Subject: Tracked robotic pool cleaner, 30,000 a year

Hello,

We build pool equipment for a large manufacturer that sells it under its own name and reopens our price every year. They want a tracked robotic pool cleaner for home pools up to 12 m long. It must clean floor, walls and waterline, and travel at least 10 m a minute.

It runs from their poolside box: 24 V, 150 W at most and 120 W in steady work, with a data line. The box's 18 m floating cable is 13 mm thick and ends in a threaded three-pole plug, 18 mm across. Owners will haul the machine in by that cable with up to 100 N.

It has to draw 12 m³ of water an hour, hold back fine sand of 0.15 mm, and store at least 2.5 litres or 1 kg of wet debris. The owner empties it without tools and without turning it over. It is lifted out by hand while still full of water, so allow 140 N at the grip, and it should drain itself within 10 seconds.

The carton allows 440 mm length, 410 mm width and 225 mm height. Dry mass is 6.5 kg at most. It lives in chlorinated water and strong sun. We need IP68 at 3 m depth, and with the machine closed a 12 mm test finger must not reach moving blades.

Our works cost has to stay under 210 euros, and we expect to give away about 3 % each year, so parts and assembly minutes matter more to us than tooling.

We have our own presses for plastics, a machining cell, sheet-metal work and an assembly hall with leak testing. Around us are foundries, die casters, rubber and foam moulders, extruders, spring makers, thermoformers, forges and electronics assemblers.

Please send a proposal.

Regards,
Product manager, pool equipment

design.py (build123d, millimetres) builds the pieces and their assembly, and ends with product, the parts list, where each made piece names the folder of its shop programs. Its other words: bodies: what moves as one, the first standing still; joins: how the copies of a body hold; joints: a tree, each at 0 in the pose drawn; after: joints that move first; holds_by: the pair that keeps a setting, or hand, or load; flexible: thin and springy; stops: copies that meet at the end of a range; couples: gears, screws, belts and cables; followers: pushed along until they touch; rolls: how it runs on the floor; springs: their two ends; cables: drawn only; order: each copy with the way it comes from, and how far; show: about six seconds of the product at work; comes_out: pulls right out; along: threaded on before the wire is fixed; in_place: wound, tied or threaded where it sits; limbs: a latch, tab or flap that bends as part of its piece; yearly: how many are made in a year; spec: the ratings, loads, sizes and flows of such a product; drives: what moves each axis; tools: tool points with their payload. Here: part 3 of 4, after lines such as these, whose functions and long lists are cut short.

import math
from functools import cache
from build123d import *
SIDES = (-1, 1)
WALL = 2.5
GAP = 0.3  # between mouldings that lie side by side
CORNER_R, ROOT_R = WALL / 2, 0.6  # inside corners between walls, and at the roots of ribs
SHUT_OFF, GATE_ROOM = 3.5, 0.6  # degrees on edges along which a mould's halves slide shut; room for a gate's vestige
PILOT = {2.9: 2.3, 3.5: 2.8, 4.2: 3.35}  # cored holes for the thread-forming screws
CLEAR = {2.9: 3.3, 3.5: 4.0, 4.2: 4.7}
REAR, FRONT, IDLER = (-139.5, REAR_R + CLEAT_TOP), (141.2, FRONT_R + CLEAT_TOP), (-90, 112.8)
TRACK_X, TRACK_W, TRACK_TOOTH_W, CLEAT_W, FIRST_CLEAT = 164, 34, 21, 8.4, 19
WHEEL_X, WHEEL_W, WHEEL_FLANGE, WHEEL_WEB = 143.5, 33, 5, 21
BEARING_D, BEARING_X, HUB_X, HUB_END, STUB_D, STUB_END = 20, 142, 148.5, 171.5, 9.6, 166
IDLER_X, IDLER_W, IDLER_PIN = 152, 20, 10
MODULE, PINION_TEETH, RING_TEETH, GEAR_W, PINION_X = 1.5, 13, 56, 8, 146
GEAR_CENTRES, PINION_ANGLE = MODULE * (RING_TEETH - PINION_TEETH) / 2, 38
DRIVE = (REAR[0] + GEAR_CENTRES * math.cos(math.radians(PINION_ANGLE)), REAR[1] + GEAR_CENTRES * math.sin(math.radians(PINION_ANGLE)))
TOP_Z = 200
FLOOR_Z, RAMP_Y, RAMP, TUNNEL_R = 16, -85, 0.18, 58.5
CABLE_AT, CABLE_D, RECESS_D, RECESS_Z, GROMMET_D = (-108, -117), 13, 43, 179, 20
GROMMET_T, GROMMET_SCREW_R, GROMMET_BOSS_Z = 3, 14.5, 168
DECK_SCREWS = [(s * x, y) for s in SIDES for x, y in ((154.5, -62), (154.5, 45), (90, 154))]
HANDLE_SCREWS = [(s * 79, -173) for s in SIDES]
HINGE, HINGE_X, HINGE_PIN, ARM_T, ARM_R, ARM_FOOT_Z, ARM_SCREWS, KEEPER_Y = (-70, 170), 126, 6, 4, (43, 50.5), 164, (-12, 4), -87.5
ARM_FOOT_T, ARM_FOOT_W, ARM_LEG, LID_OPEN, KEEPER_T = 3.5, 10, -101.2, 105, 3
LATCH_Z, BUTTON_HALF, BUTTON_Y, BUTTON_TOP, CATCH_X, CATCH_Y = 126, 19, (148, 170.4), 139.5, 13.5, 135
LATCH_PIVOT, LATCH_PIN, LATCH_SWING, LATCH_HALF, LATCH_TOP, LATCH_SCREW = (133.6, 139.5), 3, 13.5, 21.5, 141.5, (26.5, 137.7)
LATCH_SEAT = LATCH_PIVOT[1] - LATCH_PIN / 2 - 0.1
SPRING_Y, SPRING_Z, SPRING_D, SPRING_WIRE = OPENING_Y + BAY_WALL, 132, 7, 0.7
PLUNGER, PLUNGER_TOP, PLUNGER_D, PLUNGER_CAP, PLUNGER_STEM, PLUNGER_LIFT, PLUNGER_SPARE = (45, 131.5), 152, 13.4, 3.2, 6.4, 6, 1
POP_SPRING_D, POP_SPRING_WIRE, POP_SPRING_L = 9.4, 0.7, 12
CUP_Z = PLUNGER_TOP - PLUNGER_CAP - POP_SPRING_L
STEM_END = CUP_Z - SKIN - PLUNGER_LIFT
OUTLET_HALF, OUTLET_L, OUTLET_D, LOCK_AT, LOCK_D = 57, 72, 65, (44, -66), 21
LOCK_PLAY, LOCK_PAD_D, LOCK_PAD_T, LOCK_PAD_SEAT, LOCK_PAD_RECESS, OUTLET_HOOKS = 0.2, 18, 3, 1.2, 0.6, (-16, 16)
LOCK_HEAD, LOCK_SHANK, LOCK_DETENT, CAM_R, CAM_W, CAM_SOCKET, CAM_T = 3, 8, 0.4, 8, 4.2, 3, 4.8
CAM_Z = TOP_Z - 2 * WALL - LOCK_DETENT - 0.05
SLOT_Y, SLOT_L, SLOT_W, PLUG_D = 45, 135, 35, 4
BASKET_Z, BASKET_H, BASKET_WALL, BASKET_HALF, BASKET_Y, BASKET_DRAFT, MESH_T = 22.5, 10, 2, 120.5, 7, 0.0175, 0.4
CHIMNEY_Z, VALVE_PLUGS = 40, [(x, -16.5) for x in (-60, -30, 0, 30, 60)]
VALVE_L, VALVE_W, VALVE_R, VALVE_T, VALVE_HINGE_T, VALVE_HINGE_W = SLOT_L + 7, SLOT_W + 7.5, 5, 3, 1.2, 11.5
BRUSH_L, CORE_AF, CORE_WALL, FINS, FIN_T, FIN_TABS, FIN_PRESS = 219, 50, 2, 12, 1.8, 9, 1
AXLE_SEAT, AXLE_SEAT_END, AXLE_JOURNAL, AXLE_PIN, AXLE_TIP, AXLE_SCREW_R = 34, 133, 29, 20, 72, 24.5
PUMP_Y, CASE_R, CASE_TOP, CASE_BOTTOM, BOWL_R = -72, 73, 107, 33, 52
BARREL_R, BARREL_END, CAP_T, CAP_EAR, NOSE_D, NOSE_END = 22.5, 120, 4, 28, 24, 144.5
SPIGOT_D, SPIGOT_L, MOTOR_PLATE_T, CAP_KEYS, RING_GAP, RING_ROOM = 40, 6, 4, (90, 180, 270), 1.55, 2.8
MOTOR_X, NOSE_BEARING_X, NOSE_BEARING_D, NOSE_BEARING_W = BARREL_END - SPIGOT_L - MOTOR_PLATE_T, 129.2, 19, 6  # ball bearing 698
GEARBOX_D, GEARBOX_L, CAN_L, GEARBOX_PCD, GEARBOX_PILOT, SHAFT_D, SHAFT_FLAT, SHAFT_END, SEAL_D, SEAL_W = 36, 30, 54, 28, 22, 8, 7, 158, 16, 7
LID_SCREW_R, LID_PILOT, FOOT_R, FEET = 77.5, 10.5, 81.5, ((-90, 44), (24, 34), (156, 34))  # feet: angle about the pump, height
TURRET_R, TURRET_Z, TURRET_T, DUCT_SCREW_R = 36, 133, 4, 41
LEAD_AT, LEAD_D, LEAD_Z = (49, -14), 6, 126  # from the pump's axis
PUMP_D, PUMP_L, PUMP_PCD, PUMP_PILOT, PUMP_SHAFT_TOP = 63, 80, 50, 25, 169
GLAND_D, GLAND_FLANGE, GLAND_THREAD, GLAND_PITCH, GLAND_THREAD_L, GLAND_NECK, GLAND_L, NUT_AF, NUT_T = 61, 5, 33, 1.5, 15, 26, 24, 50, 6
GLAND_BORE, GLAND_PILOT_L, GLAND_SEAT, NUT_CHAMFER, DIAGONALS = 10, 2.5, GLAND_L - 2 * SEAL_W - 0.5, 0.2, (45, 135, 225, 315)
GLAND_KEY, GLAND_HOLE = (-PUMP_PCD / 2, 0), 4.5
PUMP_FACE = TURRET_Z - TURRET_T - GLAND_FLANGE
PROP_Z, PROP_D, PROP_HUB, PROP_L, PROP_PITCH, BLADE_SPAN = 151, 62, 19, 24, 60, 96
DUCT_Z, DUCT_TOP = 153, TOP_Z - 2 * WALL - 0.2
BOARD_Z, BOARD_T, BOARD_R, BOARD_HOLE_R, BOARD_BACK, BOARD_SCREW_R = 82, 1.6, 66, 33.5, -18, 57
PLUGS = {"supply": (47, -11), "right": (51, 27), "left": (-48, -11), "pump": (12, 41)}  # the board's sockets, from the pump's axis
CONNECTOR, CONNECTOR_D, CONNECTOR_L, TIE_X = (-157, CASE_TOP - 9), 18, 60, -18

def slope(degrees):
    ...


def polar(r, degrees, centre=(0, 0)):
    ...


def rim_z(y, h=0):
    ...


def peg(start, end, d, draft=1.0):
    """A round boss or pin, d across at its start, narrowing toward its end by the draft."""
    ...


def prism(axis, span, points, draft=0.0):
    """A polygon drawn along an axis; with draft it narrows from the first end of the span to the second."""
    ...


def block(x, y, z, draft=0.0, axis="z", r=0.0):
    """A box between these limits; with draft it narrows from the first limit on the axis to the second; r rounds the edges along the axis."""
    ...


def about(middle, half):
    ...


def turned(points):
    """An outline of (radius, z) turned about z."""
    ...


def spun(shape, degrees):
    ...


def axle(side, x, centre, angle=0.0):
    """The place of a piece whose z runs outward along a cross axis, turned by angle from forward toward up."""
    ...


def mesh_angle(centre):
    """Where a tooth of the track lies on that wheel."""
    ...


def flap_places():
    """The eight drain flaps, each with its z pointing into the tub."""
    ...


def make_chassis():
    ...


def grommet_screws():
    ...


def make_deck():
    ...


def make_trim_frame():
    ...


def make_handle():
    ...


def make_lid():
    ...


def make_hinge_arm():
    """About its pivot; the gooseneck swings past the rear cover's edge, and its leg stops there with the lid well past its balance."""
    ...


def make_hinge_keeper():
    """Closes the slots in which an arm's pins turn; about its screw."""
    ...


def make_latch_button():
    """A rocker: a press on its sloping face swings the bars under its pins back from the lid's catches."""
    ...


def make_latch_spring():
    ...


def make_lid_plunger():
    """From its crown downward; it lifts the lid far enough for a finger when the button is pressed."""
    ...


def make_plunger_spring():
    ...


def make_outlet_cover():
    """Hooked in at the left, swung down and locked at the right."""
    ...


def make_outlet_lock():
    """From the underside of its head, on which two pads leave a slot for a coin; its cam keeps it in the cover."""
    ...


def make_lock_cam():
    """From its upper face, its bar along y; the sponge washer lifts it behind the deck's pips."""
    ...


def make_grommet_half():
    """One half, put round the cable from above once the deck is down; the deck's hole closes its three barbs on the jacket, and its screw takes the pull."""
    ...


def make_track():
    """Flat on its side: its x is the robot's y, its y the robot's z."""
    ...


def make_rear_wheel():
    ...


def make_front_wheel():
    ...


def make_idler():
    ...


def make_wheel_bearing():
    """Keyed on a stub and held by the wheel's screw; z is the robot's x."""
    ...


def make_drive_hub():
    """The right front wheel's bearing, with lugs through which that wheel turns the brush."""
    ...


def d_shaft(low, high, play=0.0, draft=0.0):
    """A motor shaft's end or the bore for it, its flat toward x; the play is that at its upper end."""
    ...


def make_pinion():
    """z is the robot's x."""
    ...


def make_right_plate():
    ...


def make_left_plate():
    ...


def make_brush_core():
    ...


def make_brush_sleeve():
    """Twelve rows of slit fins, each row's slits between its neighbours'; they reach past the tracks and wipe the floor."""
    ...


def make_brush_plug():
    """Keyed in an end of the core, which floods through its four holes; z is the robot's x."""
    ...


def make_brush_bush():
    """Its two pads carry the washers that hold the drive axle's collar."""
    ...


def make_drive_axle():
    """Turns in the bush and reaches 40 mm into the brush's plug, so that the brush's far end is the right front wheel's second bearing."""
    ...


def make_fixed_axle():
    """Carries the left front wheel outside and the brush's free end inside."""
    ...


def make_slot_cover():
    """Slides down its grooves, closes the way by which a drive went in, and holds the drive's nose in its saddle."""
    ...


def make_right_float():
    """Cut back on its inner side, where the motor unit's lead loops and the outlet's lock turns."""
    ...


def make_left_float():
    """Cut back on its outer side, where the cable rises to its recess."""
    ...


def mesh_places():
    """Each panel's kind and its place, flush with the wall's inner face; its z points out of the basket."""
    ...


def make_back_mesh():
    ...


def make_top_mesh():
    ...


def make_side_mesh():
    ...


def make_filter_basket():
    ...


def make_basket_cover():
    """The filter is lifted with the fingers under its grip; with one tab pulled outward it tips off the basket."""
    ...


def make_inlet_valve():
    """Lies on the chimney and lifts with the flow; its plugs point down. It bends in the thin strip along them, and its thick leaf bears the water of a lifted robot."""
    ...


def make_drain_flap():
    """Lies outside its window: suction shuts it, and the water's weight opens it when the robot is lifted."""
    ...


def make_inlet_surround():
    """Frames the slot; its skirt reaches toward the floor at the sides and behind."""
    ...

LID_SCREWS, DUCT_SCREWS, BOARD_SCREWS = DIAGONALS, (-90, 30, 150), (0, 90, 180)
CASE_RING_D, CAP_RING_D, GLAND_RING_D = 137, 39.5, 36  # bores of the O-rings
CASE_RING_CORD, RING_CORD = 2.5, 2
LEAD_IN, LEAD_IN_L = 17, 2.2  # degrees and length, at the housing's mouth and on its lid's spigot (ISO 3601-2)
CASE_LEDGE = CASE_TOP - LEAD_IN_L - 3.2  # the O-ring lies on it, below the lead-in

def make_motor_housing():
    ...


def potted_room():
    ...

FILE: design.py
def make_housing_lid():
    top, ceiling, spigot, tip = CASE_TOP + 3, TURRET_Z - TURRET_T, CASE_R - 4, CASE_LEDGE - LEAD_IN_L - 0.8
    shoulder, tie_y = CASE_R - 2.25, CONNECTOR[0] - PUMP_Y  # the shoulder fills the housing's lead-in and shuts the O-ring's groove
    with BuildPart() as lid:
        add(turned([(0, TURRET_Z), (TURRET_R - 1, TURRET_Z), (TURRET_R, TURRET_Z - 1), (TURRET_R + 0.4, top + 6, CORNER_R), (spigot - 3, top), (CASE_R - 0.3, top), (CASE_R - 0.2, top + 3), (CASE_R + 1.9, top + 3), (CASE_R + 2.1, CASE_TOP),
                    (shoulder + 0.05, CASE_TOP, 0.3), (shoulder, CASE_TOP - LEAD_IN_L), (spigot, CASE_TOP - LEAD_IN_L, ROOT_R), (spigot - 0.1, CASE_LEDGE - 0.8, 1), (spigot - 0.1 - LEAD_IN_L * slope(LEAD_IN), tip, 0.3), (0, tip)]))
        add(turned([(spigot - 3.5, top - 1), (spigot - 1.5, top - 1), (spigot - 1.7, top + 2.5), (spigot - 3.3, top + 2.5)]))
        add([spun(block((spigot - 2, CASE_R), (-0.8, 0.8), (top - 1, top + 2.4), 1), 11.25 + 22.5 * k) for k in range(16)])
        add([peg((*polar(LID_SCREW_R, a), CASE_TOP), (*polar(LID_SCREW_R, a), top + 3.2), 9.4) for a in LID_SCREWS])
        add([spun(block((CASE_R + 0.3, CASE_R + 2.6), (-9, 9), (CASE_TOP + 1, CASE_TOP - 4), 1), a) for a in (0, 90, 180, 270)])  # tabs that guide it on
        add([peg((*polar(DUCT_SCREW_R, a), top + 4), (*polar(DUCT_SCREW_R, a), TURRET_Z), 7.6) for a in DUCT_SCREWS])
        add([spun(block((TURRET_R - 1, DUCT_SCREW_R), (-1.5, 1.5), (top + 4, TURRET_Z - 1), 1), a) for a in DUCT_SCREWS])
        add(block((TURRET_R - 8, LEAD_AT[0] + 10), about(LEAD_AT[1], 10), (top, LEAD_Z), 1.5, r=7))
        add(block(about(TIE_X, 7), (tie_y - 5, 4 - CASE_R - 2), (CASE_TOP, top), 1, r=2))  # the connector is tied under this tab
        room = turned([(0, ceiling), (TURRET_R - 3.1, ceiling, CORNER_R), (TURRET_R - 2.6, top + 3.4), (spigot - 3.2, CASE_TOP, CORNER_R), (spigot - 2.8, tip), (0, tip)])
        add([room, potted_room()], mode=Mode.SUBTRACT)
        add(peg((*GLAND_KEY, ceiling + 1), (*GLAND_KEY, ceiling - 3), GLAND_HOLE - 0.1, 2))  # keeps the gland and its motor from turning
        holes = [peg((0, 0, ceiling), (0, 0, TURRET_Z), GLAND_THREAD + 0.4, 0), peg((*LEAD_AT, LEAD_Z - 4), (*LEAD_AT, LEAD_Z), LEAD_D + 0.2, 0)]
        holes.append(turned([(GLAND_RING_D / 2 - 0.4, ceiling), (GLAND_RING_D / 2 + 2.4, ceiling), (GLAND_RING_D / 2 + 2.4, ceiling + 1.55), (GLAND_RING_D / 2 - 0.4, ceiling + 1.55)]))
        holes += [peg((*polar(DUCT_SCREW_R, a), TURRET_Z), (*polar(DUCT_SCREW_R, a), top + 6), PILOT[2.9], 0.1) for a in DUCT_SCREWS]
        holes += [peg((*polar(LID_SCREW_R, a), CASE_TOP), (*polar(LID_SCREW_R, a), top + 4), CLEAR[3.5], 0) for a in LID_SCREWS]
        holes += [peg((*polar(LID_SCREW_R, a), top + 4), (*polar(LID_SCREW_R, a), top + 1), 7.2) for a in LID_SCREWS]
        holes.append(block(about(TIE_X, 2.3), (tie_y + 3, tie_y + 5.2), (CASE_TOP - 1, top + 1)))
        add(holes, mode=Mode.SUBTRACT)
    return lid.part


def make_potting():
    """Resin poured round the lead, in the boss of the housing's lid."""
    with BuildPart() as resin:
        add(potted_room() & block((0, 80), (-40, 0), (LEAD_Z - 10, LEAD_Z)))
        add(peg((*LEAD_AT, CASE_TOP), (*LEAD_AT, LEAD_Z), LEAD_D, 0), mode=Mode.SUBTRACT)
    return resin.part


def nose_bore(z):
    """Radius of the way to the bearing, at z from the barrel's end; the motor's plate is centred in it."""
    return NOSE_BEARING_D / 2 + 0.15 + (NOSE_BEARING_X + NOSE_BEARING_W - BARREL_END - z) * slope(0.6)


def make_end_cap():
    """From the barrel's end face along z, its ears on x. Its spigot seals radially, no screw passes inside the ring, and its nose holds a ball bearing behind the lip seal."""
    nose, spigot, skirt, seat, ball = NOSE_END - BARREL_END, SPIGOT_D / 2, BARREL_R + 2, NOSE_BEARING_X - BARREL_END, NOSE_BEARING_D / 2
    with BuildPart() as cap:
        add(turned([(0, 0), (spigot - 2.5, 0), (spigot - 2.4, -SPIGOT_L), (spigot - 0.6, -SPIGOT_L), (spigot - 0.03, 1 - SPIGOT_L), (spigot + 0.02, 0), (skirt, 0), (skirt + 0.1, -2.8), (skirt + 1.7, -2.8), (skirt + 1.7, CAP_T - 1),
                    (skirt + 0.7, CAP_T), (NOSE_D / 2 + 0.15, CAP_T), (NOSE_D / 2 - 0.05, nose - 0.6), (NOSE_D / 2 - 0.7, nose), (0, nose)]))
        with BuildSketch():
            SlotCenterToCenter(2 * CAP_EAR, 7.4)
            Circle(skirt, mode=Mode.SUBTRACT)
        extrude(amount=CAP_T)
        rib = prism("y", (-2, 2), [(11, CAP_T - 1), (23, CAP_T - 1), (13.5, CAP_T + 3.4), (11, CAP_T + 3.4)]) & block((0, 30), (-1, 1), (CAP_T - 1, 20), 1)
        add([spun(rib, a) for a in range(30, 360, 60)])
        add([spun(block((13, spigot - 1.5), (-1.1, 1.1), (1, -SPIGOT_L - 2.5), 0.6), a) for a in CAP_KEYS])
        add([block((s * (skirt - 1), s * 40), (-3.8, 3.8), (-4, 0)) for s in SIDES], mode=Mode.SUBTRACT)
        add(turned([(0, 0), (nose_bore(0) + 0.5, 0), (nose_bore(0.5), 0.5), (nose_bore(seat + NOSE_BEARING_W), seat + NOSE_BEARING_W), (6.5, seat + NOSE_BEARING_W), (6.5, nose - SEAL_W - 0.3),
                    (SEAL_D / 2 - 0.1, nose - SEAL_W - 0.3), (SEAL_D / 2 - 0.1, nose - 0.8), (SEAL_D / 2 + 0.4, nose), (0, nose)]), mode=Mode.SUBTRACT)
        # crush ribs take up the moulding's scatter round the bearing
        ribs = turned([(ball + 0.6, seat), (ball + 0.22, seat), (ball - 0.04, seat + 0.8), (ball - 0.04, seat + NOSE_BEARING_W), (ball + 0.6, seat + NOSE_BEARING_W)])
        add([spun(ribs & block((0, 20), (-0.9, 0.9), (0, nose)), a) for a in range(0, 360, 45)])
        with BuildSketch():
            with PolarLocations(CAP_EAR, 2):
                Circle(CLEAR[2.9] / 2)
        extrude(amount=CAP_T, mode=Mode.SUBTRACT)
    return cap.part


def make_motor_plate():
    """From the gearbox's face along z, on the dry side of the cap, whose spigot clamps it and whose keys take its torque; its tube holds the bearing's outer ring."""
    r, pilot, end, face = SPIGOT_D / 2 - 0.15, GEARBOX_PILOT / 2 + 0.05, NOSE_BEARING_X - MOTOR_X, BARREL_END - MOTOR_X
    with BuildPart() as plate:
        add(turned([(pilot + 0.3, 0), (r, 0), (r - 0.05, MOTOR_PLATE_T), (nose_bore(-SPIGOT_L) - 0.06, MOTOR_PLATE_T), (nose_bore(end - face) - 0.08, end - 0.4), (NOSE_BEARING_D / 2 - 0.3, end),
                    (7.2, end), (7.4, 2.1), (pilot, 2.1), (pilot, 0.3)]))
        add([spun(block((12.8, 25), (-1.1, 1.1), (0, MOTOR_PLATE_T), -0.6), a) for a in CAP_KEYS], mode=Mode.SUBTRACT)
        add(block((r - GATE_ROOM, 25), (-9, 9), (0, MOTOR_PLATE_T), -0.6), mode=Mode.SUBTRACT)  # a flat keeps the gate's vestige off the seat
        with PolarLocations(GEARBOX_PCD / 2, 4, 45):
            Hole(1.6)
    return plate.part


def make_gland():
    """From the pump motor's face along z; two lip seals with grease between them sit in its neck."""
    r, neck, end = GLAND_THREAD / 2, GLAND_NECK / 2, GLAND_FLANGE + GLAND_THREAD_L
    with BuildPart() as gland:
        with BuildSketch(Plane.XZ):
            Polygon((PUMP_PILOT / 2 + 0.05, 0), (GLAND_D / 2, 0), (GLAND_D / 2, GLAND_FLANGE), (r, GLAND_FLANGE), (r, end - 1), (r - 1, end), (neck, end), (neck, GLAND_L - 0.5), (neck - 0.5, GLAND_L), (SEAL_D / 2 + 0.4, GLAND_L),
                    (SEAL_D / 2, GLAND_L - 0.8), (SEAL_D / 2, GLAND_SEAT), (GLAND_BORE / 2, GLAND_SEAT), (GLAND_BORE / 2, GLAND_PILOT_L), (PUMP_PILOT / 2 + 0.05, GLAND_PILOT_L), align=None)
        revolve(axis=Axis.Z)
        with Locations((0, 0, GLAND_FLANGE)):
            with PolarLocations(PUMP_PCD / 2, 4, 45):
                CounterSinkHole(GLAND_HOLE / 2, 4.7, counter_sink_angle=90)
            with Locations(GLAND_KEY):
                Hole(GLAND_HOLE / 2)
    return gland.part


def make_gland_nut():
    with BuildPart() as nut:
        with BuildSketch():
            RegularPolygon(NUT_AF / 2, 6, major_radius=False)
            Circle(GLAND_THREAD / 2, mode=Mode.SUBTRACT)
        extrude(amount=NUT_T)
        chamfer(nut.edges().filter_by(GeomType.CIRCLE), NUT_CHAMFER)
    return nut.part


def blade(angle, inner, outer, under, over, wider=0.0):
    """A stretch of screw surface between two radii, from under it to over it; the propeller turns anticlockwise seen from above."""
    wires = []
    for k in range(7):
        a = (k / 6 - 0.5) * (BLADE_SPAN + wider)
        z = PROP_L / 2 + 1 - a * PROP_PITCH / 360
        wires.append(Wire.make_polygon([(*polar(r, angle + a), z + dz) for r, dz in ((inner, under[0]), (outer, under[1]), (outer, over[1]), (inner, over[0]))]))
    return Solid.make_loft(wires)


def make_propeller():
    r, seat = PROP_HUB / 2, PUMP_SHAFT_TOP - PROP_Z
    with BuildPart() as propeller:
        with BuildSketch() as plan:
            Polygon((0, 0), polar(50, -BLADE_SPAN / 2 + 3), (60, 0), polar(50, BLADE_SPAN / 2 - 3), align=None)
            Circle(PROP_D / 2, mode=Mode.INTERSECT)
            fillet([v for v in plan.vertices() if v.X > 5], 7)
        extrude(amount=PROP_L)
        add(blade(0, 5, PROP_D / 2 + 2, (-1.9, -0.7), (1.9, 0.7)), mode=Mode.INTERSECT)
        add([spun(propeller.part, a) for a in (120, 240)])
        add(turned([(0, 0), (r - 1.8, 0), (r - 1.55, PROP_L / 2), (r - 1.8, PROP_L), (0, PROP_L)]))
        add([d_shaft(0, seat, 0.02, 0.6), peg((0, 0, 0), (0, 0, 0.5), SHAFT_D + 1, 45), peg((0, 0, seat), (0, 0, PROP_L), 3.4, 0), peg((0, 0, PROP_L), (0, 0, seat + WALL), 9.4)], mode=Mode.SUBTRACT)
    return propeller.part


def leg_width(start, z):
    return block((start, 100), about(0, 7.5), (DUCT_Z + 4, z), SHUT_OFF)


def make_pump_duct():
    """Its bars keep a finger off the blades while the filter is out; a ring ties their feet."""
    r, top = OUTLET_D / 2, DUCT_TOP
    leg = turned([(r + 1.1, TURRET_Z), (r + 3.4, TURRET_Z), (r + 2.8, DUCT_Z + 3), (r + 0.7, DUCT_Z + 3)]) & leg_width(0, TURRET_Z)
    sole = block((r + 1.5, DUCT_SCREW_R + 4), (-6, 6), (TURRET_Z, TURRET_Z + WALL), 1).cut(peg((DUCT_SCREW_R, 0, TURRET_Z), (DUCT_SCREW_R, 0, TURRET_Z + 3), CLEAR[2.9], 0))
    gusset = prism("y", (-7, 7), [(r + 2, TURRET_Z + 1), (DUCT_SCREW_R + 3.5, TURRET_Z + 1), (r + 2, DUCT_Z + 6)])
    cheeks = [gusset & block((r, 50), about(y, 1), (TURRET_Z, DUCT_Z + 7), 0.6) for y in (-4.6, 4.6)]
    bar = turned([(r + 1.2, TURRET_Z), (r + 5, TURRET_Z), (r + 5, TURRET_Z + 1), (r + 4.1, TURRET_Z + WALL), (r + 2.7, DUCT_Z + 3), (r + 1, DUCT_Z + 3)]) & block((0, 100), about(0, 1.2), (DUCT_Z + 4, TURRET_Z), 0.6)
    ring = turned([(r + 4.3, TURRET_Z), (r + 6.2, TURRET_Z), (r + 6, TURRET_Z + WALL), (r + 4.1, TURRET_Z + WALL)])
    with BuildPart() as duct:
        add(turned([(r + 1.8, DUCT_Z), (r + 3, DUCT_Z), (r + 2.2, top), (r, top), (r + 0.7, DUCT_Z + 3)]))
        add([spun(s, a) for a in DUCT_SCREWS for s in (leg, sole, *cheeks)])
        add([ring] + [spun(bar, a + 23.5 + 14.6 * k) for a in DUCT_SCREWS for k in range(6)])
    return duct.part


def board_outline():
    with BuildSketch() as shape:
        Circle(BOARD_R)
        with Locations((0, -50)):
            SlotCenterToCenter(100, 2 * BOARD_HOLE_R, rotation=90, mode=Mode.SUBTRACT)
        with Locations((0, BOARD_BACK - 50)):
            Rectangle(200, 100, mode=Mode.SUBTRACT)
    return shape.sketch

def make_control_board():
    with BuildPart() as board:
        with BuildSketch():
            add(board_outline())
            with Locations([polar(BOARD_SCREW_R, a) for a in BOARD_SCREWS]):
                Circle(1.6, mode=Mode.SUBTRACT)
        extrude(amount=BOARD_T)
    return board.part


# ---------------------------------------------------------------- bought parts

def make_gear_motor():
    """Two planetary stages, 27 to 1, with the brushed motor behind them; the mounting face is z = 0."""
    end = -GEARBOX_L - CAN_L
    with BuildPart() as unit:
        add(turned([(0, end - 2), (5.5, end - 2), (5.5, end), (GEARBOX_D / 2 - 1.2, end), (GEARBOX_D / 2 - 0.2, end + 1), (GEARBOX_D / 2 - 0.2, -GEARBOX_L), (GEARBOX_D / 2, -GEARBOX_L), (GEARBOX_D / 2, -0.4), (GEARBOX_D / 2 - 0.4, 0),
                    (GEARBOX_PILOT / 2, 0), (GEARBOX_PILOT / 2, 2), (SHAFT_D / 2 + 0.05, 2), (SHAFT_D / 2 + 0.05, -10), (0, -10)]))
        with Locations((0, 11.5, end - 2), (0, -11.5, end - 2)):
            Box(3, 0.5, 5)
        with PolarLocations(GEARBOX_PCD / 2, 4, 45):
            Hole(1.5, 7)
    return unit.part


def motor_shaft(inside, length, flat):
    with BuildPart() as shaft:
        add([peg((0, 0, -inside), (0, 0, length - flat), SHAFT_D, 0), d_shaft(length - flat, length)])
        add(peg((0, 0, length), (0, 0, length - 10), 3, 0), mode=Mode.SUBTRACT)
    return shaft.part


def make_drive_shaft():
    return motor_shaft(10, SHAFT_END - MOTOR_X, SHAFT_END - PINION_X)


def make_pump_motor():
    r = PUMP_D / 2
    with BuildPart() as motor:
        add(turned([(0, -PUMP_L - 3), (9, -PUMP_L - 3), (9, -PUMP_L), (r - 2, -PUMP_L), (r, 2 - PUMP_L), (r, -1), (r - 1, 0), (PUMP_PILOT / 2, 0), (PUMP_PILOT / 2, 2), (SHAFT_D / 2 + 0.05, 2), (SHAFT_D / 2 + 0.05, -PUMP_L + 2), (0, -PUMP_L + 2)]))
        with Locations((-8, -22, -PUMP_L - 2), (8, -22, -PUMP_L - 2)):
            Box(4.8, 0.8, 5)
        with PolarLocations(PUMP_PCD / 2, 4, 45):
            Hole(2, 9)
    return motor.part


def make_pump_shaft():
    return motor_shaft(PUMP_L - 2, PUMP_SHAFT_TOP - PUMP_FACE, PUMP_SHAFT_TOP - PROP_Z)


def make_lip_seal():
    """Its open side and spring face +z, toward the water."""
    r, out = SHAFT_D / 2, SEAL_D / 2
    with BuildPart() as seal:
        add(turned([(r + 1.2, 0), (out - 0.3, 0), (out, 0.7), (out, SEAL_W - 0.7), (out - 0.3, SEAL_W), (out - 1.1, SEAL_W), (out - 1.1, 1.8), (r + 1.8, 1.8), (r + 1.8, 6.6), (r + 1.2, 6.6), (r, 5.4), (r, 4.6), (r + 1, 2)]))
    return seal.part


def make_bearing_outer():
    r, w = NOSE_BEARING_D / 2, NOSE_BEARING_W
    with BuildPart() as ring:
        add(turned([(6, 0), (r - 0.3, 0), (r, 0.3), (r, w - 0.3), (r - 0.3, w), (6, w)]))
    return ring.part


def make_bearing_inner():
    return washer(SHAFT_D, 11.5, NOSE_BEARING_W)


def o_ring(bore, cord):
    with BuildPart() as ring:
        Torus((bore + cord) / 2, cord / 2)
    return ring.part


def washer(bore, outside, thickness):
    with BuildPart() as ring:
        with BuildSketch():
            Circle(outside / 2)
            Circle(bore / 2, mode=Mode.SUBTRACT)
        extrude(amount=thickness)
    return ring.part


def pan_screw(d, length, head, high, tip):
    """A pan head with a cross recess, bearing on z = 0."""
    with BuildPart() as screw:
        add(turned([(0, -length), (d / 10 if tip > 1 else 0.38 * d, -length), (d / 2, tip - length), (d / 2, 0), (head / 2, 0), (head / 2, 0.55 * high), (head / 3, high), (0, high)]))
        with Locations((0, 0, high)):
            Box(0.5 * head, 0.2 * d, high, mode=Mode.SUBTRACT)
            Box(0.2 * d, 0.5 * head, high, mode=Mode.SUBTRACT)
    return screw.part


def tapping(d, length):
    return pan_screw(d, length, 1.9 * d, 0.83 * d, 0.8 * d)


def make_sunk_screw():
    with BuildPart() as screw:
        add(turned([(0, -12), (1.6, -12), (2, -11.6), (2, -2.48), (4.48, 0), (0, 0)]))
        with BuildSketch():
            RegularPolygon(1.25, 6, major_radius=False)
        extrude(amount=-1.8, mode=Mode.SUBTRACT)
    return screw.part


def make_cable_plug():
    """The floating cable's half of the threaded connector, with its coupling nut."""
    r = CONNECTOR_D / 2
    with BuildPart() as half:
        add(turned([(0, -CONNECTOR_L / 2), (r - 1.5, -CONNECTOR_L / 2), (r - 1, -10), (r, -10), (r, 4), (r - 2, 4), (r - 2, 0), (0, 0)]))
    return half.part


def make_cable_socket():
    r = CONNECTOR_D / 2
    with BuildPart() as half:
        add(turned([(0, 0), (r - 2, 0), (r - 2, 4), (r, 4), (r, 20), (4.5, CONNECTOR_L / 2), (0, CONNECTOR_L / 2)]))
    return half.part


def make_cable_tie():
    """Round the connector and the bar of the tab above it."""
    top = CASE_TOP + 3 - CONNECTOR[1]
    with BuildPart() as tie:
        for strap, mode in ((1.1, Mode.ADD), (0, Mode.SUBTRACT)):
            with BuildSketch(Plane.YZ):
                r = CONNECTOR_D / 2 + strap
                Circle(r)
                Polygon(polar(r, 25), (3.3 + strap, top - 3.4), (3.3 + strap, top + strap), (-5.1 - strap, top + strap), (-5.1 - strap, top - 3.4), polar(r, 160), align=None)
            extrude(amount=1.8, both=True, mode=mode)
        with Locations((0, -1, top + 3)):
            Box(5.5, 5.5, 4.5)
    return tie.part


# ---------------------------------------------------------------- assembly

def seat(at, out=(0, 0, 1)):
    """The place of a screw or washer on a face that looks this way."""
    return Plane(at, z_dir=out).location


HOME, UNIT, UPSIDE_DOWN = Location(), Pos(0, PUMP_Y, 0), Rot(180, 0, 0)
REAR_ANGLE, FRONT_ANGLE, IDLER_ANGLE = (mesh_angle(c) for c in (REAR, FRONT, IDLER))
GEAR_RATIO = RING_TEETH / PINION_TEETH
SHAFT_ANGLE = PINION_ANGLE + math.remainder(REAR_ANGLE - PINION_ANGLE, 360 / RING_TEETH) * GEAR_RATIO
KEEPER_Z, CONNECTOR_X = HINGE[1] - HINGE_PIN / 2 - 0.15, TIE_X - 12

if __name__ == "__main__":
    track, rear_wheel, front_wheel, idler, bearing, pinion = make_track(), make_rear_wheel(), make_front_wheel(), make_idler(), make_wheel_bearing(), make_pinion()
    arm, keeper, grommet, flap, slot_cover, brush_plug = make_hinge_arm(), make_hinge_keeper(), make_grommet_half(), make_drain_flap(), make_slot_cover(), make_brush_plug()
    plunger, plunger_spring, motor_plate, plungers = make_lid_plunger(), make_plunger_spring(), make_motor_plate(), [Pos(s * PLUNGER[0], PLUNGER[1]) for s in SIDES]
    cap, gearbox, shaft, seal, side_mesh, meshes = make_end_cap(), make_gear_motor(), make_drive_shaft(), make_lip_seal(), make_side_mesh(), [place for _, place in mesh_places()]
    small, medium, long, large = tapping(2.9, 9.5), tapping(3.5, 13), tapping(3.5, 16), tapping(4.2, 13)
    m3, sunk, cap_ring = pan_screw(3, 10, 5.6, 2.4, 0.36), make_sunk_screw(), o_ring(CAP_RING_D, RING_CORD)
    toothed, latch_washer, axle_washer, idler_washer = washer(3.2, 6, 0.4), washer(3.2, 9, 0.8), washer(3.7, 11, 0.8), washer(4.3, 12, 1)
    outer_ring, inner_ring = make_bearing_outer(), make_bearing_inner()
    caps, motors = ([axle(s, x, DRIVE) for s in SIDES] for x in (BARREL_END, MOTOR_X))
    brush = axle(1, 0, FRONT, FRONT_ANGLE)
    assembly = Compound(children=[
        HOME * make_chassis(),  # Chassis-1
        *[place * flap for place in flap_places()],  # Drain flap
        Pos(0, SLOT_Y, FLOOR_Z) * make_inlet_surround(),  # Inlet surround-1
        HOME * slot_cover,  # Slot cover-1
        Pos(0, 2 * DRIVE[0]) * Rot(0, 0, 180) * slot_cover,  # Slot cover-2
        HOME * make_left_float(),  # Left float-1
        HOME * make_right_float(),  # Right float-1

        HOME * make_deck(),  # Deck-1
        HOME * make_trim_frame(),  # Trim frame-1
        HOME * make_handle(),  # Handle-1
        *[seat((x, y, rim_z(y, 8))) * medium for x, y in DECK_SCREWS],  # Deck screw
        *[seat((x, y, rim_z(y, 5.4))) * long for x, y in HANDLE_SCREWS],  # Handle screw
        HOME * make_lid(),  # Lid-1
        *[Pos(s * HINGE_X, *HINGE) * arm for s in SIDES],  # Hinge arm
        *[Pos(s * HINGE_X, y, ARM_FOOT_Z - ARM_FOOT_T) * UPSIDE_DOWN * small for s in SIDES for y in ARM_SCREWS],  # Arm screw
        *[Pos(s * HINGE_X, KEEPER_Y, KEEPER_Z) * keeper for s in SIDES],  # Hinge keeper
        *[Pos(s * HINGE_X, KEEPER_Y, KEEPER_Z - KEEPER_T) * UPSIDE_DOWN * small for s in SIDES],  # Keeper screw
        HOME * make_latch_button(),  # Latch button-1
        seat((0, SPRING_Y, SPRING_Z), (0, 1, 0)) * make_latch_spring(),  # Latch spring-1
        *[Pos(s * LATCH_SCREW[0], LATCH_SCREW[1], LATCH_SEAT) * UPSIDE_DOWN * latch_washer for s in SIDES],  # Latch washer
        *[Pos(s * LATCH_SCREW[0], LATCH_SCREW[1], LATCH_SEAT - 0.8) * UPSIDE_DOWN * small for s in SIDES],  # Latch screw
        *[place * Pos(0, 0, PLUNGER_TOP) * plunger for place in plungers],  # Lid plunger
        *[place * Pos(0, 0, CUP_Z) * plunger_spring for place in plungers],  # Plunger spring
        *[place * Pos(0, 0, STEM_END) * UPSIDE_DOWN * latch_washer for place in plungers],  # Plunger washer
        *[place * Pos(0, 0, STEM_END - 0.8) * UPSIDE_DOWN * small for place in plungers],  # Plunger screw
        Pos(0, PUMP_Y, TOP_Z - WALL) * make_outlet_cover(),  # Outlet cover-1
        Pos(*LOCK_AT, TOP_Z + (LOCK_PLAY + LOCK_PAD_RECESS - LOCK_PAD_SEAT - LOCK_PAD_T) / 2) * washer(10, LOCK_PAD_D, LOCK_PAD_T),  # Lock washer-1
        Pos(*LOCK_AT, TOP_Z + LOCK_PLAY) * make_outlet_lock(),  # Outlet lock-1
        Pos(*LOCK_AT, CAM_Z) * make_lock_cam(),  # Lock cam-1
        Pos(*LOCK_AT, CAM_Z - CAM_T) * UPSIDE_DOWN * small,  # Cam screw-1
        *[Pos(*CABLE_AT, RECESS_Z) * Rot(0, 0, a) * grommet for a in (0, 180)],  # Grommet half
        *[Pos(*at, RECESS_Z + GROMMET_T - 0.1) * medium for at in grommet_screws()],  # Grommet screw

        *[axle(1, s * TRACK_X, (0, 0)) * track for s in SIDES],  # Track
        *[axle(s, WHEEL_X, REAR, REAR_ANGLE) * rear_wheel for s in SIDES],  # Rear wheel
        *[axle(s, WHEEL_X, FRONT, FRONT_ANGLE) * front_wheel for s in SIDES],  # Front wheel
        *[axle(s, 0, c) * bearing for s, c in ((-1, REAR), (1, REAR), (-1, FRONT))],  # Wheel bearing
        brush * make_drive_hub(),  # Drive hub-1
        *[axle(s, STUB_END + WALL, c) * large for c in (REAR, FRONT) for s in SIDES],  # Wheel screw
        *[axle(s, IDLER_X, IDLER, IDLER_ANGLE) * idler for s in SIDES],  # Idler
        *[axle(s, IDLER_X + IDLER_W + GAP, IDLER) * idler_washer for s in SIDES],  # Idler washer
        *[axle(s, IDLER_X + IDLER_W + GAP + 1, IDLER) * large for s in SIDES],  # Idler screw
        *[axle(s, 0, DRIVE, SHAFT_ANGLE) * pinion for s in SIDES],  # Pinion
        *[axle(s, SHAFT_END + 2.3, DRIVE) * toothed for s in SIDES],  # Toothed washer
        *[axle(s, SHAFT_END + 2.7, DRIVE) * m3 for s in SIDES],  # Pinion screw
        HOME * make_left_plate(),  # Left plate-1
        HOME * make_right_plate(),  # Right plate-1

        brush * Rot(0, 0, 180 / FINS) * make_brush_core(),  # Brush core-1
        brush * Rot(0, 0, 180 / FINS) * make_brush_sleeve(),  # Brush sleeve-1
        *[axle(s, 0, FRONT, FRONT_ANGLE) * brush_plug for s in SIDES],  # Brush plug
        brush * make_drive_axle(),  # Drive axle-1
        axle(1, 0, FRONT) * make_brush_bush(),  # Brush bush-1
        axle(-1, 0, FRONT) * make_fixed_axle(),  # Fixed axle-1
        *[axle(1, AXLE_SEAT_END + WALL + 3, FRONT) * Pos(0, k * AXLE_SCREW_R) * axle_washer for k in SIDES],  # Axle washer
        *[axle(s, AXLE_SEAT_END + WALL + 3.8 * (s > 0), FRONT) * Pos(0, k * AXLE_SCREW_R) * long for s in SIDES for k in SIDES],  # Axle screw

        HOME * make_filter_basket(),  # Filter basket-1
        meshes[0] * make_back_mesh(),  # Back mesh-1
        meshes[1] * make_top_mesh(),  # Top mesh-1
        *[place * side_mesh for place in meshes[2:]],  # Side mesh
        HOME * make_basket_cover(),  # Basket cover-1
        Pos(0, SLOT_Y, CHIMNEY_Z) * UPSIDE_DOWN * make_inlet_valve(),  # Inlet valve-1

        UNIT * make_motor_housing(),  # Motor housing-1
        UNIT * make_housing_lid(),  # Housing lid-1
        UNIT * make_potting(),  # Potting-1
        UNIT * Pos(0, 0, CASE_LEDGE + 1.6) * o_ring(CASE_RING_D, CASE_RING_CORD),  # Housing O-ring-1
        *[UNIT * Pos(*polar(LID_SCREW_R, a), CASE_TOP + 4) * medium for a in LID_SCREWS],  # Housing screw
        *[UNIT * Pos(*polar(FOOT_R, a), z + 3) * large for a, z in FEET],  # Foot screw
        *[place * cap for place in caps],  # End cap
        *[place * Pos(0, 0, -RING_ROOM / 2 - 0.4) * cap_ring for place in caps],  # Cap O-ring
        *[place * Pos(k * CAP_EAR, 0, CAP_T) * tapping(2.9, 13) for place in caps for k in SIDES],  # Cap screw
        *[place * gearbox for place in motors],  # Gear motor
        *[axle(s, MOTOR_X, DRIVE, SHAFT_ANGLE) * shaft for s in SIDES],  # Drive shaft
        *[place * motor_plate for place in motors],  # Motor plate
        *[place * Pos(*polar(GEARBOX_PCD / 2, a), MOTOR_PLATE_T) * m3 for place in motors for a in DIAGONALS],  # Gearbox screw
        *[axle(s, NOSE_END - SEAL_W - 0.3, DRIVE) * seal for s in SIDES],  # Lip seal
        *[UNIT * Pos(0, 0, PUMP_FACE + GLAND_L - 0.5 - k * SEAL_W) * seal for k in (2, 1)],  # Lip seal
        *[axle(s, NOSE_BEARING_X, DRIVE) * outer_ring for s in SIDES],  # Bearing outer
        *[axle(s, NOSE_BEARING_X, DRIVE) * inner_ring for s in SIDES],  # Bearing inner
        UNIT * Pos(0, 0, PUMP_FACE) * make_pump_motor(),  # Pump motor-1
        UNIT * Pos(0, 0, PUMP_FACE) * make_pump_shaft(),  # Pump shaft-1
        UNIT * Pos(0, 0, PUMP_FACE) * make_gland(),  # Gland-1
        *[UNIT * Pos(*polar(PUMP_PCD / 2, a), PUMP_FACE + GLAND_FLANGE - 0.22) * sunk for a in DIAGONALS],  # Gland screw
        UNIT * Pos(0, 0, TURRET_Z - TURRET_T + 1.55 / 2) * o_ring(GLAND_RING_D, RING_CORD),  # Gland O-ring-1
        UNIT * Pos(0, 0, TURRET_Z) * make_gland_nut(),  # Gland nut-1
        UNIT * Pos(0, 0, PROP_Z) * make_propeller(),  # Propeller-1
        UNIT * Pos(0, 0, PUMP_SHAFT_TOP + WALL) * toothed,  # Propeller washer-1
        UNIT * Pos(0, 0, PUMP_SHAFT_TOP + WALL + 0.4) * m3,  # Propeller screw-1
        UNIT * make_pump_duct(),  # Pump duct-1
        *[UNIT * Pos(*polar(DUCT_SCREW_R, a), TURRET_Z + WALL) * small for a in DUCT_SCREWS],  # Duct screw
        UNIT * Pos(0, 0, BOARD_Z) * make_control_board(),  # Control board-1
        *[UNIT * Pos(*polar(BOARD_SCREW_R, a), BOARD_Z + BOARD_T) * small for a in BOARD_SCREWS],  # Board screw
        axle(1, CONNECTOR_X, CONNECTOR) * make_cable_plug(),  # Cable plug-1
        axle(1, CONNECTOR_X, CONNECTOR) * make_cable_socket(),  # Cable socket-1
        Pos(TIE_X, *CONNECTOR) * make_cable_tie(),  # Cable tie-1
    ])


def made(name, material, finish, **more):
    return {name: {"folder": name.lower().replace(" ", "_"), "material": material, "finish": finish, **more}}


def screws(size, *names):
    return {name: {"bought": size, "finish": "stainless steel"} for name in names}


def tapped(d, pitch, at, top, depth):
    return {"male": False, "d": d, "pitch": pitch, "from": [*at, top], "to": [*at, top - depth]}


def copies(name, *numbers):
    return [f"{name}-{n}" for n in numbers]


def put(names, way=(0, 0, 1), travel=40, **more):
    return {"put": [names] if isinstance(names, str) else names, "from": list(way), "travel": travel, **more}


def wire(d, finish, *stops):
    return {"d": d, "finish": finish, "through": [["frame", list(at), list(way)] for at, way in stops]}


NAVY, DARK, GREY, WHITE = "#333d50 plastic", "#2b3242 plastic", "#a9abb4 plastic", "#e6e7ea plastic"
GEAR_MOTOR = "planetary gear motor 36 mm, two stages 27:1, 24 V 0.7 A, 160 rpm, 0.5 N m"
PUMP_MOTOR = "brushed DC motor 63 mm with ball bearings, 24 V 3.4 A, 60 W, 2800 rpm"
LINK = "threaded cable connector IP68, 3 poles, 60 V 10 A"
UP, DOWN, FORWARD, BACK = (0, 0, 1), (0, 0, -1), (0, 1, 0), (0, -1, 0)
HANDS = (("left", -1, 1), ("right", 1, 2))  # name, side, number of its copies
POLES = ((1, "red plastic"), (-1, "black plastic"))
PLUG_Z = BOARD_Z + BOARD_T + 9


def plug_at(name):
    return (PLUGS[name][0], PLUGS[name][1] + PUMP_Y, PLUG_Z)


def drive_wire(name, side, k):
    """From a gear motor's terminal up, forward past the pump motor, and down into its socket."""
    x, y, z = plug_at(name)
    terminal, high = DRIVE[1] + k * 11.5, z + (7.4 if side > 0 else 10) - k
    rise = [((side * 13, DRIVE[0] - 2, terminal + 9), UP)] * (k < 0) + [((side * (14.5 + 1.5 * k), DRIVE[0] - 2 + 2 * (k > 0), high - 5), UP)]
    way = [((side * 26, -109, high), (side * 0.75, 0.66, 0))] + [((36.5, -86, high), FORWARD), ((39, -66, high), (0.35, 1, 0))] * (side > 0)
    return [((side * (MOTOR_X - GEARBOX_L - CAN_L - 4), DRIVE[0], terminal), (-side, 0, 0)), *rise, *way, ((x + 1.25 * k, y - 8, high), (side * 0.3, 1, 0)), ((x + 1.25 * k, y, z), DOWN)]


def supply_core(k):
    """From the potting forward under the lid and back to the socket: with this loop it is plugged in while the lid is 100 mm up."""
    x, y, z = plug_at("supply")
    (lead_x, lead_y), level = (LEAD_AT[0], LEAD_AT[1] + PUMP_Y), CASE_TOP - 2.7 + 2.1 * k
    at = lambda r, angle, way: ((*polar(r, angle, (0, PUMP_Y)), level), (*polar(1, angle + way), 0))
    return [((lead_x, lead_y + 2 * k, LEAD_Z - 9), DOWN), at(46, 2, 95), at(44, 42, 90), at(51.5, 51, 0), at(59, 42, -90), at(58, 8, -100), ((x + 4 * k, y, z), DOWN)]


def pump_wire(k):
    """Up behind the pump motor, where the board is open, and round its left side to the socket; the loop lets the lid be lifted."""
    x, y, z = plug_at("pump")
    r = 36 + 1.2 * k
    return [((k * 8, PUMP_Y - 22, PUMP_FACE - PUMP_L - 3.5), BACK), ((k * 6, PUMP_Y - 37, 49), UP), ((k * 1.5, PUMP_Y - r, 82), UP), ((*polar(r, -125, (0, PUMP_Y)), 97), (-0.82, 0.57, 0)),
            ((-r, PUMP_Y, 99), FORWARD), ((0, PUMP_Y + r + 2, z + 10), (1, 0.15, 0)), ((x + 2 * k, y, z), DOWN)]


def drive_steps(side, n):
    out, back = (side, 0, 0), (-side, 0, 0)
    motor = [{"put": [f"Gear motor-{n}", f"Drive shaft-{n}"]}, put(f"Motor plate-{n}", out, 55), put(copies("Gearbox screw", *range(4 * n - 3, 4 * n + 1)), out)]
    return [{"put": [f"End cap-{n}"]}, put([f"Bearing outer-{n}", f"Bearing inner-{n}"], back), put(f"Cap O-ring-{n}", back),
            {"group": f"gear motor {n}", "steps": motor}, put(f"@gear motor {n}", back, 60), put(f"Lip seal-{n}", out)]


def track_steps(name, side, n):
    out = (side, 0, 0)
    return [put(f"Pinion-{n}", out), put(f"Toothed washer-{n}", out), put(f"Pinion screw-{n}", out), put([f"Rear wheel-{n}", f"Front wheel-{n}", f"Idler-{n}"], out, 50),
            put([f"Wheel bearing-{n}", "Wheel bearing-3" if side < 0 else "Drive hub-1", f"Idler washer-{n}"], out, 50), put([f"Wheel screw-{n}", f"Wheel screw-{n + 2}", f"Idler screw-{n}"], out),
            {"put": [f"Track-{n}"], "in_place": "wound"},  # an endless band, stretched over the wheels
            put(f"{name.title()} plate-1", out, 70)]


product = {
    "name": "Tracked robotic pool cleaner",
    "yearly": 30000,
    "pieces": {
        **made("Chassis", "ABS", DARK), **made("Deck", "ASA", NAVY), **made("Trim frame", "ASA", NAVY), **made("Handle", "PBT-GF30", NAVY), **made("Lid", "ASA", NAVY),
        **made("Left plate", "ASA", NAVY), **made("Right plate", "ASA", NAVY), **made("Slot cover", "ABS", DARK), **made("Outlet cover", "ASA", NAVY), **made("Outlet lock", "acetal (POM)", "dark grey plastic"), **made("Lock cam", "acetal (POM)", "dark grey plastic"),
        **made("Hinge arm", "PBT-GF30", DARK), **made("Hinge keeper", "acetal (POM)", DARK), **made("Latch button", "acetal (POM)", GREY), **made("Lid plunger", "acetal (POM)", DARK),
        **made("Latch spring", "stainless steel 316", "stainless steel"), **made("Plunger spring", "stainless steel 316", "stainless steel"),
        **made("Grommet half", "PP", "dark grey plastic"), **made("Motor plate", "PBT-GF30", WHITE),
        **made("Track", "TPU", GREY), **made("Rear wheel", "acetal (POM)", WHITE), **made("Front wheel", "acetal (POM)", WHITE), **made("Idler", "acetal (POM)", WHITE), **made("Brush bush", "acetal (POM)", WHITE),
        # what runs on the acetal is PBT, which keeps its size under water
        **made("Pinion", "PBT-GF30", WHITE), **made("Wheel bearing", "PBT-GF30", WHITE), **made("Drive hub", "PBT-GF30", WHITE), **made("Drive axle", "PBT-GF30", GREY), **made("Fixed axle", "PBT-GF30", GREY),
        **made("Brush core", "PP", GREY), **made("Brush plug", "acetal (POM)", GREY),
        **made("Brush sleeve", "TPE", GREY),
        **made("Filter basket", "PP", GREY), **made("Basket cover", "PP", GREY),
        **made("Back mesh", "fabric", "white fabric"), **made("Top mesh", "fabric", "white fabric"), **made("Side mesh", "fabric", "white fabric"),  # woven polyester with 0.1 mm openings
        **made("Inlet valve", "silicone", "light grey rubber"), **made("Drain flap", "rubber EPDM", "black rubber"), **made("Inlet surround", "TPE", GREY),
        **made("Left float", "foam", "white foam"), **made("Right float", "foam", "white foam"),
        **made("Motor housing", "PBT-GF30", WHITE), **made("Housing lid", "PBT-GF30", WHITE), **made("End cap", "PBT-GF30", "dark grey plastic"), **made("Propeller", "PP-GF30", "#d5dccb plastic"), **made("Pump duct", "ABS", DARK),
        **made("Gland", "brass CW617N", "brass", threads=[{"male": True, "d": GLAND_THREAD, "pitch": GLAND_PITCH, "from": [0, 0, GLAND_FLANGE + 3], "to": [0, 0, GLAND_FLANGE + GLAND_THREAD_L]}]),
        **made("Gland nut", "brass C360", "brass", threads=[tapped(GLAND_THREAD, GLAND_PITCH, (0, 0), NUT_T, NUT_T)]),
        **made("Control board", "FR4", "green"),
        "Gear motor": {"bought": GEAR_MOTOR, "material": "steel", "finish": "zinc steel", "grams": 330, "threads": [tapped(3, 0.5, polar(GEARBOX_PCD / 2, a), 0, 7) for a in DIAGONALS]},
        "Drive shaft": {"bought": GEAR_MOTOR, "material": "stainless steel 316", "finish": "stainless steel", "grams": 22, "threads": [tapped(3, 0.5, (0, 0), SHAFT_END - MOTOR_X, 10)]},
        "Pump motor": {"bought": PUMP_MOTOR, "material": "steel", "finish": "black paint", "grams": 880, "threads": [tapped(4, 0.7, polar(PUMP_PCD / 2, a), 0, 9) for a in DIAGONALS]},
        "Pump shaft": {"bought": PUMP_MOTOR, "material": "stainless steel 316", "finish": "stainless steel", "grams": 47, "threads": [tapped(3, 0.5, (0, 0), PUMP_SHAFT_TOP - PUMP_FACE, 10)]},
        "Lip seal": {"bought": "rotary shaft seal 8 x 16 x 7, type A, NBR, stainless spring", "material": "rubber NBR", "finish": "black rubber", "grams": 2},
        "Housing O-ring": {"bought": "ORING 137x2.5"}, "Cap O-ring": {"bought": "ORING 39.5x2"}, "Gland O-ring": {"bought": "ORING 36x2"},
        "Potting": {"bought": "epoxy potting resin", "material": "epoxy", "finish": "black plastic", "grams": 2},
        "Cable plug": {"bought": LINK, "material": "PA6", "finish": "black plastic", "grams": 14}, "Cable socket": {"bought": LINK, "material": "PA6", "finish": "black plastic", "grams": 13},
        "Cable tie": {"bought": "cable tie 3.6 x 140, nylon, 180 N", "material": "PA6", "finish": "black plastic", "grams": 0.5, "flexible": True},
        **screws("TAPPING 2.9x9.5", "Arm screw", "Keeper screw", "Latch screw", "Plunger screw", "Duct screw", "Board screw", "Cam screw"), **screws("TAPPING 2.9x13", "Cap screw"), **screws("TAPPING 3.5x13", "Deck screw", "Housing screw", "Grommet screw"),
        **screws("TAPPING 3.5x16", "Handle screw", "Axle screw"), **screws("TAPPING 4.2x13", "Wheel screw", "Idler screw", "Foot screw"),
        **screws("ISO7045 M3x10", "Pinion screw", "Gearbox screw", "Propeller screw"), **screws("ISO10642 M4x12", "Gland screw"),
        "Bearing outer": {"bought": "BEARING 698"}, "Bearing inner": {"bought": "BEARING 698"},
        "Lock washer": {"bought": "sponge washer 18 x 10 x 3, closed-cell silicone", "material": "foam", "finish": "black rubber", "grams": 0.15},
        **{name: {"bought": size, "material": "stainless steel 316", "finish": "stainless steel", "grams": grams} for name, size, grams in (
            *[(name, "toothed lock washer DIN6797 M3, 6 x 0.4", 0.06) for name in ("Toothed washer", "Propeller washer")],
            *[(name, "large washer ISO7093 M3, 9 x 0.8", 0.3) for name in ("Latch washer", "Plunger washer")],
            ("Axle washer", "large washer ISO7093 M3.5, 11 x 0.8", 0.5), ("Idler washer", "large washer ISO7093 M4, 12 x 1", 0.8))},
    },
    "bodies": {
        "frame": ["Chassis-1"],
        **{f"{name} rear wheel": [f"Rear wheel-{n}"] for name, _, n in HANDS},
        **{f"{name} pinion": [f"{piece}-{n}" for piece in ("Drive shaft", "Bearing inner", "Pinion", "Toothed washer", "Pinion screw")] for name, _, n in HANDS},
        **{f"{name} idler": [f"Idler-{n}"] for name, _, n in HANDS},
        "left front wheel": ["Front wheel-1"],
        "right front wheel": ["Front wheel-2", "Drive hub-1", "Wheel screw-4", "Drive axle-1", "Brush plug-1", "Brush plug-2", "Brush core-1", "Brush sleeve-1"],
        "propeller": ["Pump shaft-1", "Propeller-1", "Propeller washer-1", "Propeller screw-1"],
        "lid": ["Lid-1", *copies("Hinge arm", 1, 2), *copies("Arm screw", 1, 2, 3, 4)],
        "button": ["Latch button-1"],
        **{f"{name} plunger": [f"{piece}-{n}" for piece in ("Lid plunger", "Plunger washer", "Plunger screw")] for name, _, n in HANDS},
        "lock": ["Outlet lock-1", "Lock cam-1", "Cam screw-1"],
        "filter": ["Filter basket-1", "Basket cover-1", "Inlet valve-1", "Back mesh-1", "Top mesh-1", *copies("Side mesh", 1, 2)],
    },
    "joins": [
        *[[name, "Chassis-1", "snap"] for name in (*copies("Drain flap", *range(1, 9)), "Inlet surround-1", "Left plate-1", "Right plate-1")],
        ["Trim frame-1", "Deck-1", "snap"],
        *[[f"Bearing {ring}-{n}", f"{seat_of}-{n}", "press"] for ring, seat_of in (("outer", "End cap"), ("inner", "Drive shaft")) for n in (1, 2)],
        ["Left float-1", "Chassis-1", "press"], ["Right float-1", "Chassis-1", "press"],
        *[[name, "Brush core-1", "press"] for name in ("Brush sleeve-1", *copies("Brush plug", 1, 2))],
        *[["Filter basket-1", name, "overmould"] for name in ("Back mesh-1", "Top mesh-1", *copies("Side mesh", 1, 2))],
        ["Basket cover-1", "Filter basket-1", "snap"], ["Inlet valve-1", "Filter basket-1", "snap"],
        *[[f"Lip seal-{n}", seat_of, "press"] for n, seat_of in enumerate(("End cap-1", "End cap-2", "Gland-1", "Gland-1"), 1)],
        ["Potting-1", "Housing lid-1", "glue"], ["Cable tie-1", "Cable socket-1", "tie"], ["Cable tie-1", "Housing lid-1", "tie"],
    ],
    "joints": [
        *[{"name": f"{name} {joint}", "type": "hinge", "on": "frame", "moves": f"{name} {part}", "at": [side * TRACK_X, *centre], "axis": [-1, 0, 0]} for name, side, _ in HANDS
          for joint, part, centre in (("track", "rear wheel", REAR), ("motor", "pinion", DRIVE), ("idler", "idler", IDLER))],
        {"name": "left front wheel", "type": "hinge", "on": "frame", "moves": "left front wheel", "at": [-TRACK_X, *FRONT], "axis": [-1, 0, 0]},
        {"name": "brush", "type": "hinge", "on": "frame", "moves": "right front wheel", "at": [AXLE_SEAT_END, *FRONT], "axis": [-1, 0, 0]},
        {"name": "pump", "type": "hinge", "on": "frame", "moves": "propeller", "at": [0, PUMP_Y, PUMP_FACE], "axis": UP},
        {"name": "button", "type": "hinge", "on": "frame", "moves": "button", "at": [0, *LATCH_PIVOT], "axis": [-1, 0, 0], "range": [0, LATCH_SWING]},
        {"name": "lid", "type": "hinge", "on": "frame", "moves": "lid", "at": [0, *HINGE], "axis": [1, 0, 0], "range": [0, LID_OPEN], "after": {"button": LATCH_SWING}, "holds_by": ["Lid-1", "Latch button-1"]},
        *[{"name": f"{name} plunger", "type": "slide", "on": "frame", "moves": f"{name} plunger", "at": [side * PLUNGER[0], PLUNGER[1], CUP_Z], "axis": UP, "range": [-PLUNGER_SPARE, PLUNGER_LIFT]} for name, side, _ in HANDS],
        # the filter stands on its feet and the shut lid holds it down; only out of the robot is it held by hand
        {"name": "filter", "type": "slide", "on": "frame", "moves": "filter", "at": [0, SLOT_Y, BASKET_Z], "axis": UP, "range": [0, 190], "after": {"button": LATCH_SWING, "lid": LID_OPEN}, "comes_out": True, "holds_by": "hand"},
        {"name": "outlet lock", "type": "hinge", "on": "frame", "moves": "lock", "at": [*LOCK_AT, TOP_Z], "axis": UP, "range": [0, 90], "holds_by": ["Lock washer-1", "Outlet lock-1"]},
    ],
    "stops": [{"joint": "button", "at": 0, "between": ["Latch button-1", "Deck-1"]}, {"joint": "button", "at": LATCH_SWING, "between": ["Latch button-1", "Chassis-1"]},
              {"joint": "lid", "at": LID_OPEN, "between": ["Hinge arm-1", "Deck-1"]}, *[{"joint": "outlet lock", "at": at, "between": ["Lock cam-1", "Deck-1"]} for at in (0, 90)]],
    "couples": [
        *[{"follows": f"{name} motor", "drive": f"{name} track", "ratio": GEAR_RATIO, "between": [f"Pinion-{n}", f"Rear wheel-{n}"]} for name, _, n in HANDS],
        *[{"follows": f"{name} idler", "drive": f"{name} track", "between": [f"Idler-{n}", f"Rear wheel-{n}"], "belt": f"Track-{n}"} for name, _, n in HANDS],
        {"follows": "left front wheel", "drive": "left track", "between": ["Front wheel-1", "Rear wheel-1"], "belt": "Track-1"},
        {"follows": "brush", "drive": "right track", "between": ["Front wheel-2", "Rear wheel-2"], "belt": "Track-2"},
    ],
    "followers": [{"joint": f"{name} plunger", "between": [f"Lid plunger-{n}", "Lid-1"], "toward": 1} for name, _, n in HANDS],
    "drives": [
        *[{"joint": f"{name} track", "by": [f"Gear motor-{n}", f"Drive shaft-{n}"], "rated": 1.9, "peak": 4.6, "speed": 220} for name, _, n in HANDS],
        {"joint": "pump", "by": ["Pump motor-1", "Pump shaft-1"], "rated": 0.2, "peak": 0.28, "speed": 16800},
    ],
    "tools": [{"on": "Filter basket-1", "at": [0, SLOT_Y, 80], "payload_kg": 1}],
    # it stands and rolls on its tracks, which the rear wheels drive
    "rolls": {"along": FORWARD, "wheels": [["left track", "Rear wheel-1"], ["right track", "Rear wheel-2"]]},
    "limbs": [{"name": "inlet valve", "of": "Inlet valve-1", "box": [[-SLOT_L, -SLOT_W, -VALVE_T - 1], [SLOT_L, 12, 1]], "at": [0, 12, -VALVE_HINGE_T / 2], "axis": [1, 0, 0], "range": [0, 60]}],
    "springs": [
        {"copy": "Latch spring-1", "from": ["frame", [0, SPRING_Y, SPRING_Z]], "to": ["button", [0, BUTTON_Y[0], SPRING_Z]]},
        *[{"copy": f"Plunger spring-{n}", "from": ["frame", [side * PLUNGER[0], PLUNGER[1], CUP_Z]], "to": [f"{name} plunger", [side * PLUNGER[0], PLUNGER[1], CUP_Z + POP_SPRING_L]]} for name, side, n in HANDS],
    ],

    # The poolside box, left out, gives 24 V at up to 150 W (6.25 A) and a data line; its button cuts that supply and so stops all three motors.
    # 24 V rail, 4.8 A at work: floating cable, threaded connector, potted lead, socket J1. 3.3 V rail, 20 mA: regulator U1, for controller U2 and gyroscope U3. 12 V rail, 2 mA: regulator U7, for gate driver U8.
    # The data line swings the whole 24 V (low under 7 V, high over 18 V), so the 1.3 V that the return core drops does it no harm: transistor Q2 sends, a divider receives, D2 clamps.
    # Right and left gear motors, 0.7 A each and 1.8 A at the limit: 1.5 A slow fuses F2 and F3, H-bridges U4 and U5, shunts R3 and R4, sockets J2 and J3, a red and a black wire each.
    # Pump motor, 3.4 A and 4.7 A at the controller's limit: 5 A slow fuse F1, transistor Q1 with its driver U8 and its diode, socket J4, a red and a black wire; shunt R5 and its amplifier U6 sense a full filter or dry running. No brakes or encoders.
    # From the three shunts the controller holds the sum to 6 A: it starts the pump with the tracks at rest, eases it to 2.4 A while both are at their limit, and stops a track that stays there for a second.
    # Of the 18 m floating cable only the end at the robot is drawn
    "cables": [
        wire(CABLE_D, "light grey plastic", ((CONNECTOR_X - CONNECTOR_L / 2, *CONNECTOR), (-1, 0, 0)), ((-105, -130, 134), (-0.12, 0.58, 0.8)), ((*CABLE_AT, 168), UP), ((*CABLE_AT, 196), UP),
             ((-95, -120, 229), (0.66, -0.14, 0.73)), ((-64, -127, 246), (0.92, -0.19, 0.34)), ((-42, -132, 253), (0.95, -0.2, 0.25))),
        wire(LEAD_D, "black rubber", ((CONNECTOR_X + CONNECTOR_L / 2, *CONNECTOR), (1, 0, 0)), ((47, CONNECTOR[0], 104), (1, 0, 0.25)), ((71, -138, 116), (0, 1, 0.2)), ((71, -119, 137), UP), ((60, -102.5, 157), (-0.55, 0.83, 0)),
             ((LEAD_AT[0], LEAD_AT[1] + PUMP_Y, LEAD_Z + 11), DOWN), ((LEAD_AT[0], LEAD_AT[1] + PUMP_Y, LEAD_Z - 9), DOWN)),
        *[wire(2, colour, *supply_core(k)) for k, colour in ((-1, "red plastic"), (0, "black plastic"), (1, "yellow plastic"))],
        *[wire(1.6, colour, *drive_wire(name, side, k)) for name, side, _ in HANDS for k, colour in POLES],
        *[wire(2, colour, *pump_wire(k)) for k, colour in POLES],
    ],
    "order": [
        {"put": ["Chassis-1"]},
        put([*copies("Drain flap", 1, 2, 3, 4), "Inlet surround-1"], DOWN, 25), put(copies("Drain flap", 5, 6), (-1, 0, 0)), put(copies("Drain flap", 7, 8), (1, 0, 0)),
        {"group": "brush", "steps": [{"put": ["Brush core-1"]}, put("Brush sleeve-1", (1, 0, 0), 230), put("Brush plug-1", (-1, 0, 0)), put("Brush plug-2", (1, 0, 0))]},
        put("@brush", FORWARD, 130), put("Fixed axle-1", (-1, 0, 0), 90), put("Brush bush-1", (1, 0, 0), 70), put("Drive axle-1", (1, 0, 0), 90),
        put(copies("Axle washer", 1, 2), (1, 0, 0)), put(copies("Axle screw", 1, 2), (-1, 0, 0)), put(copies("Axle screw", 3, 4), (1, 0, 0)),
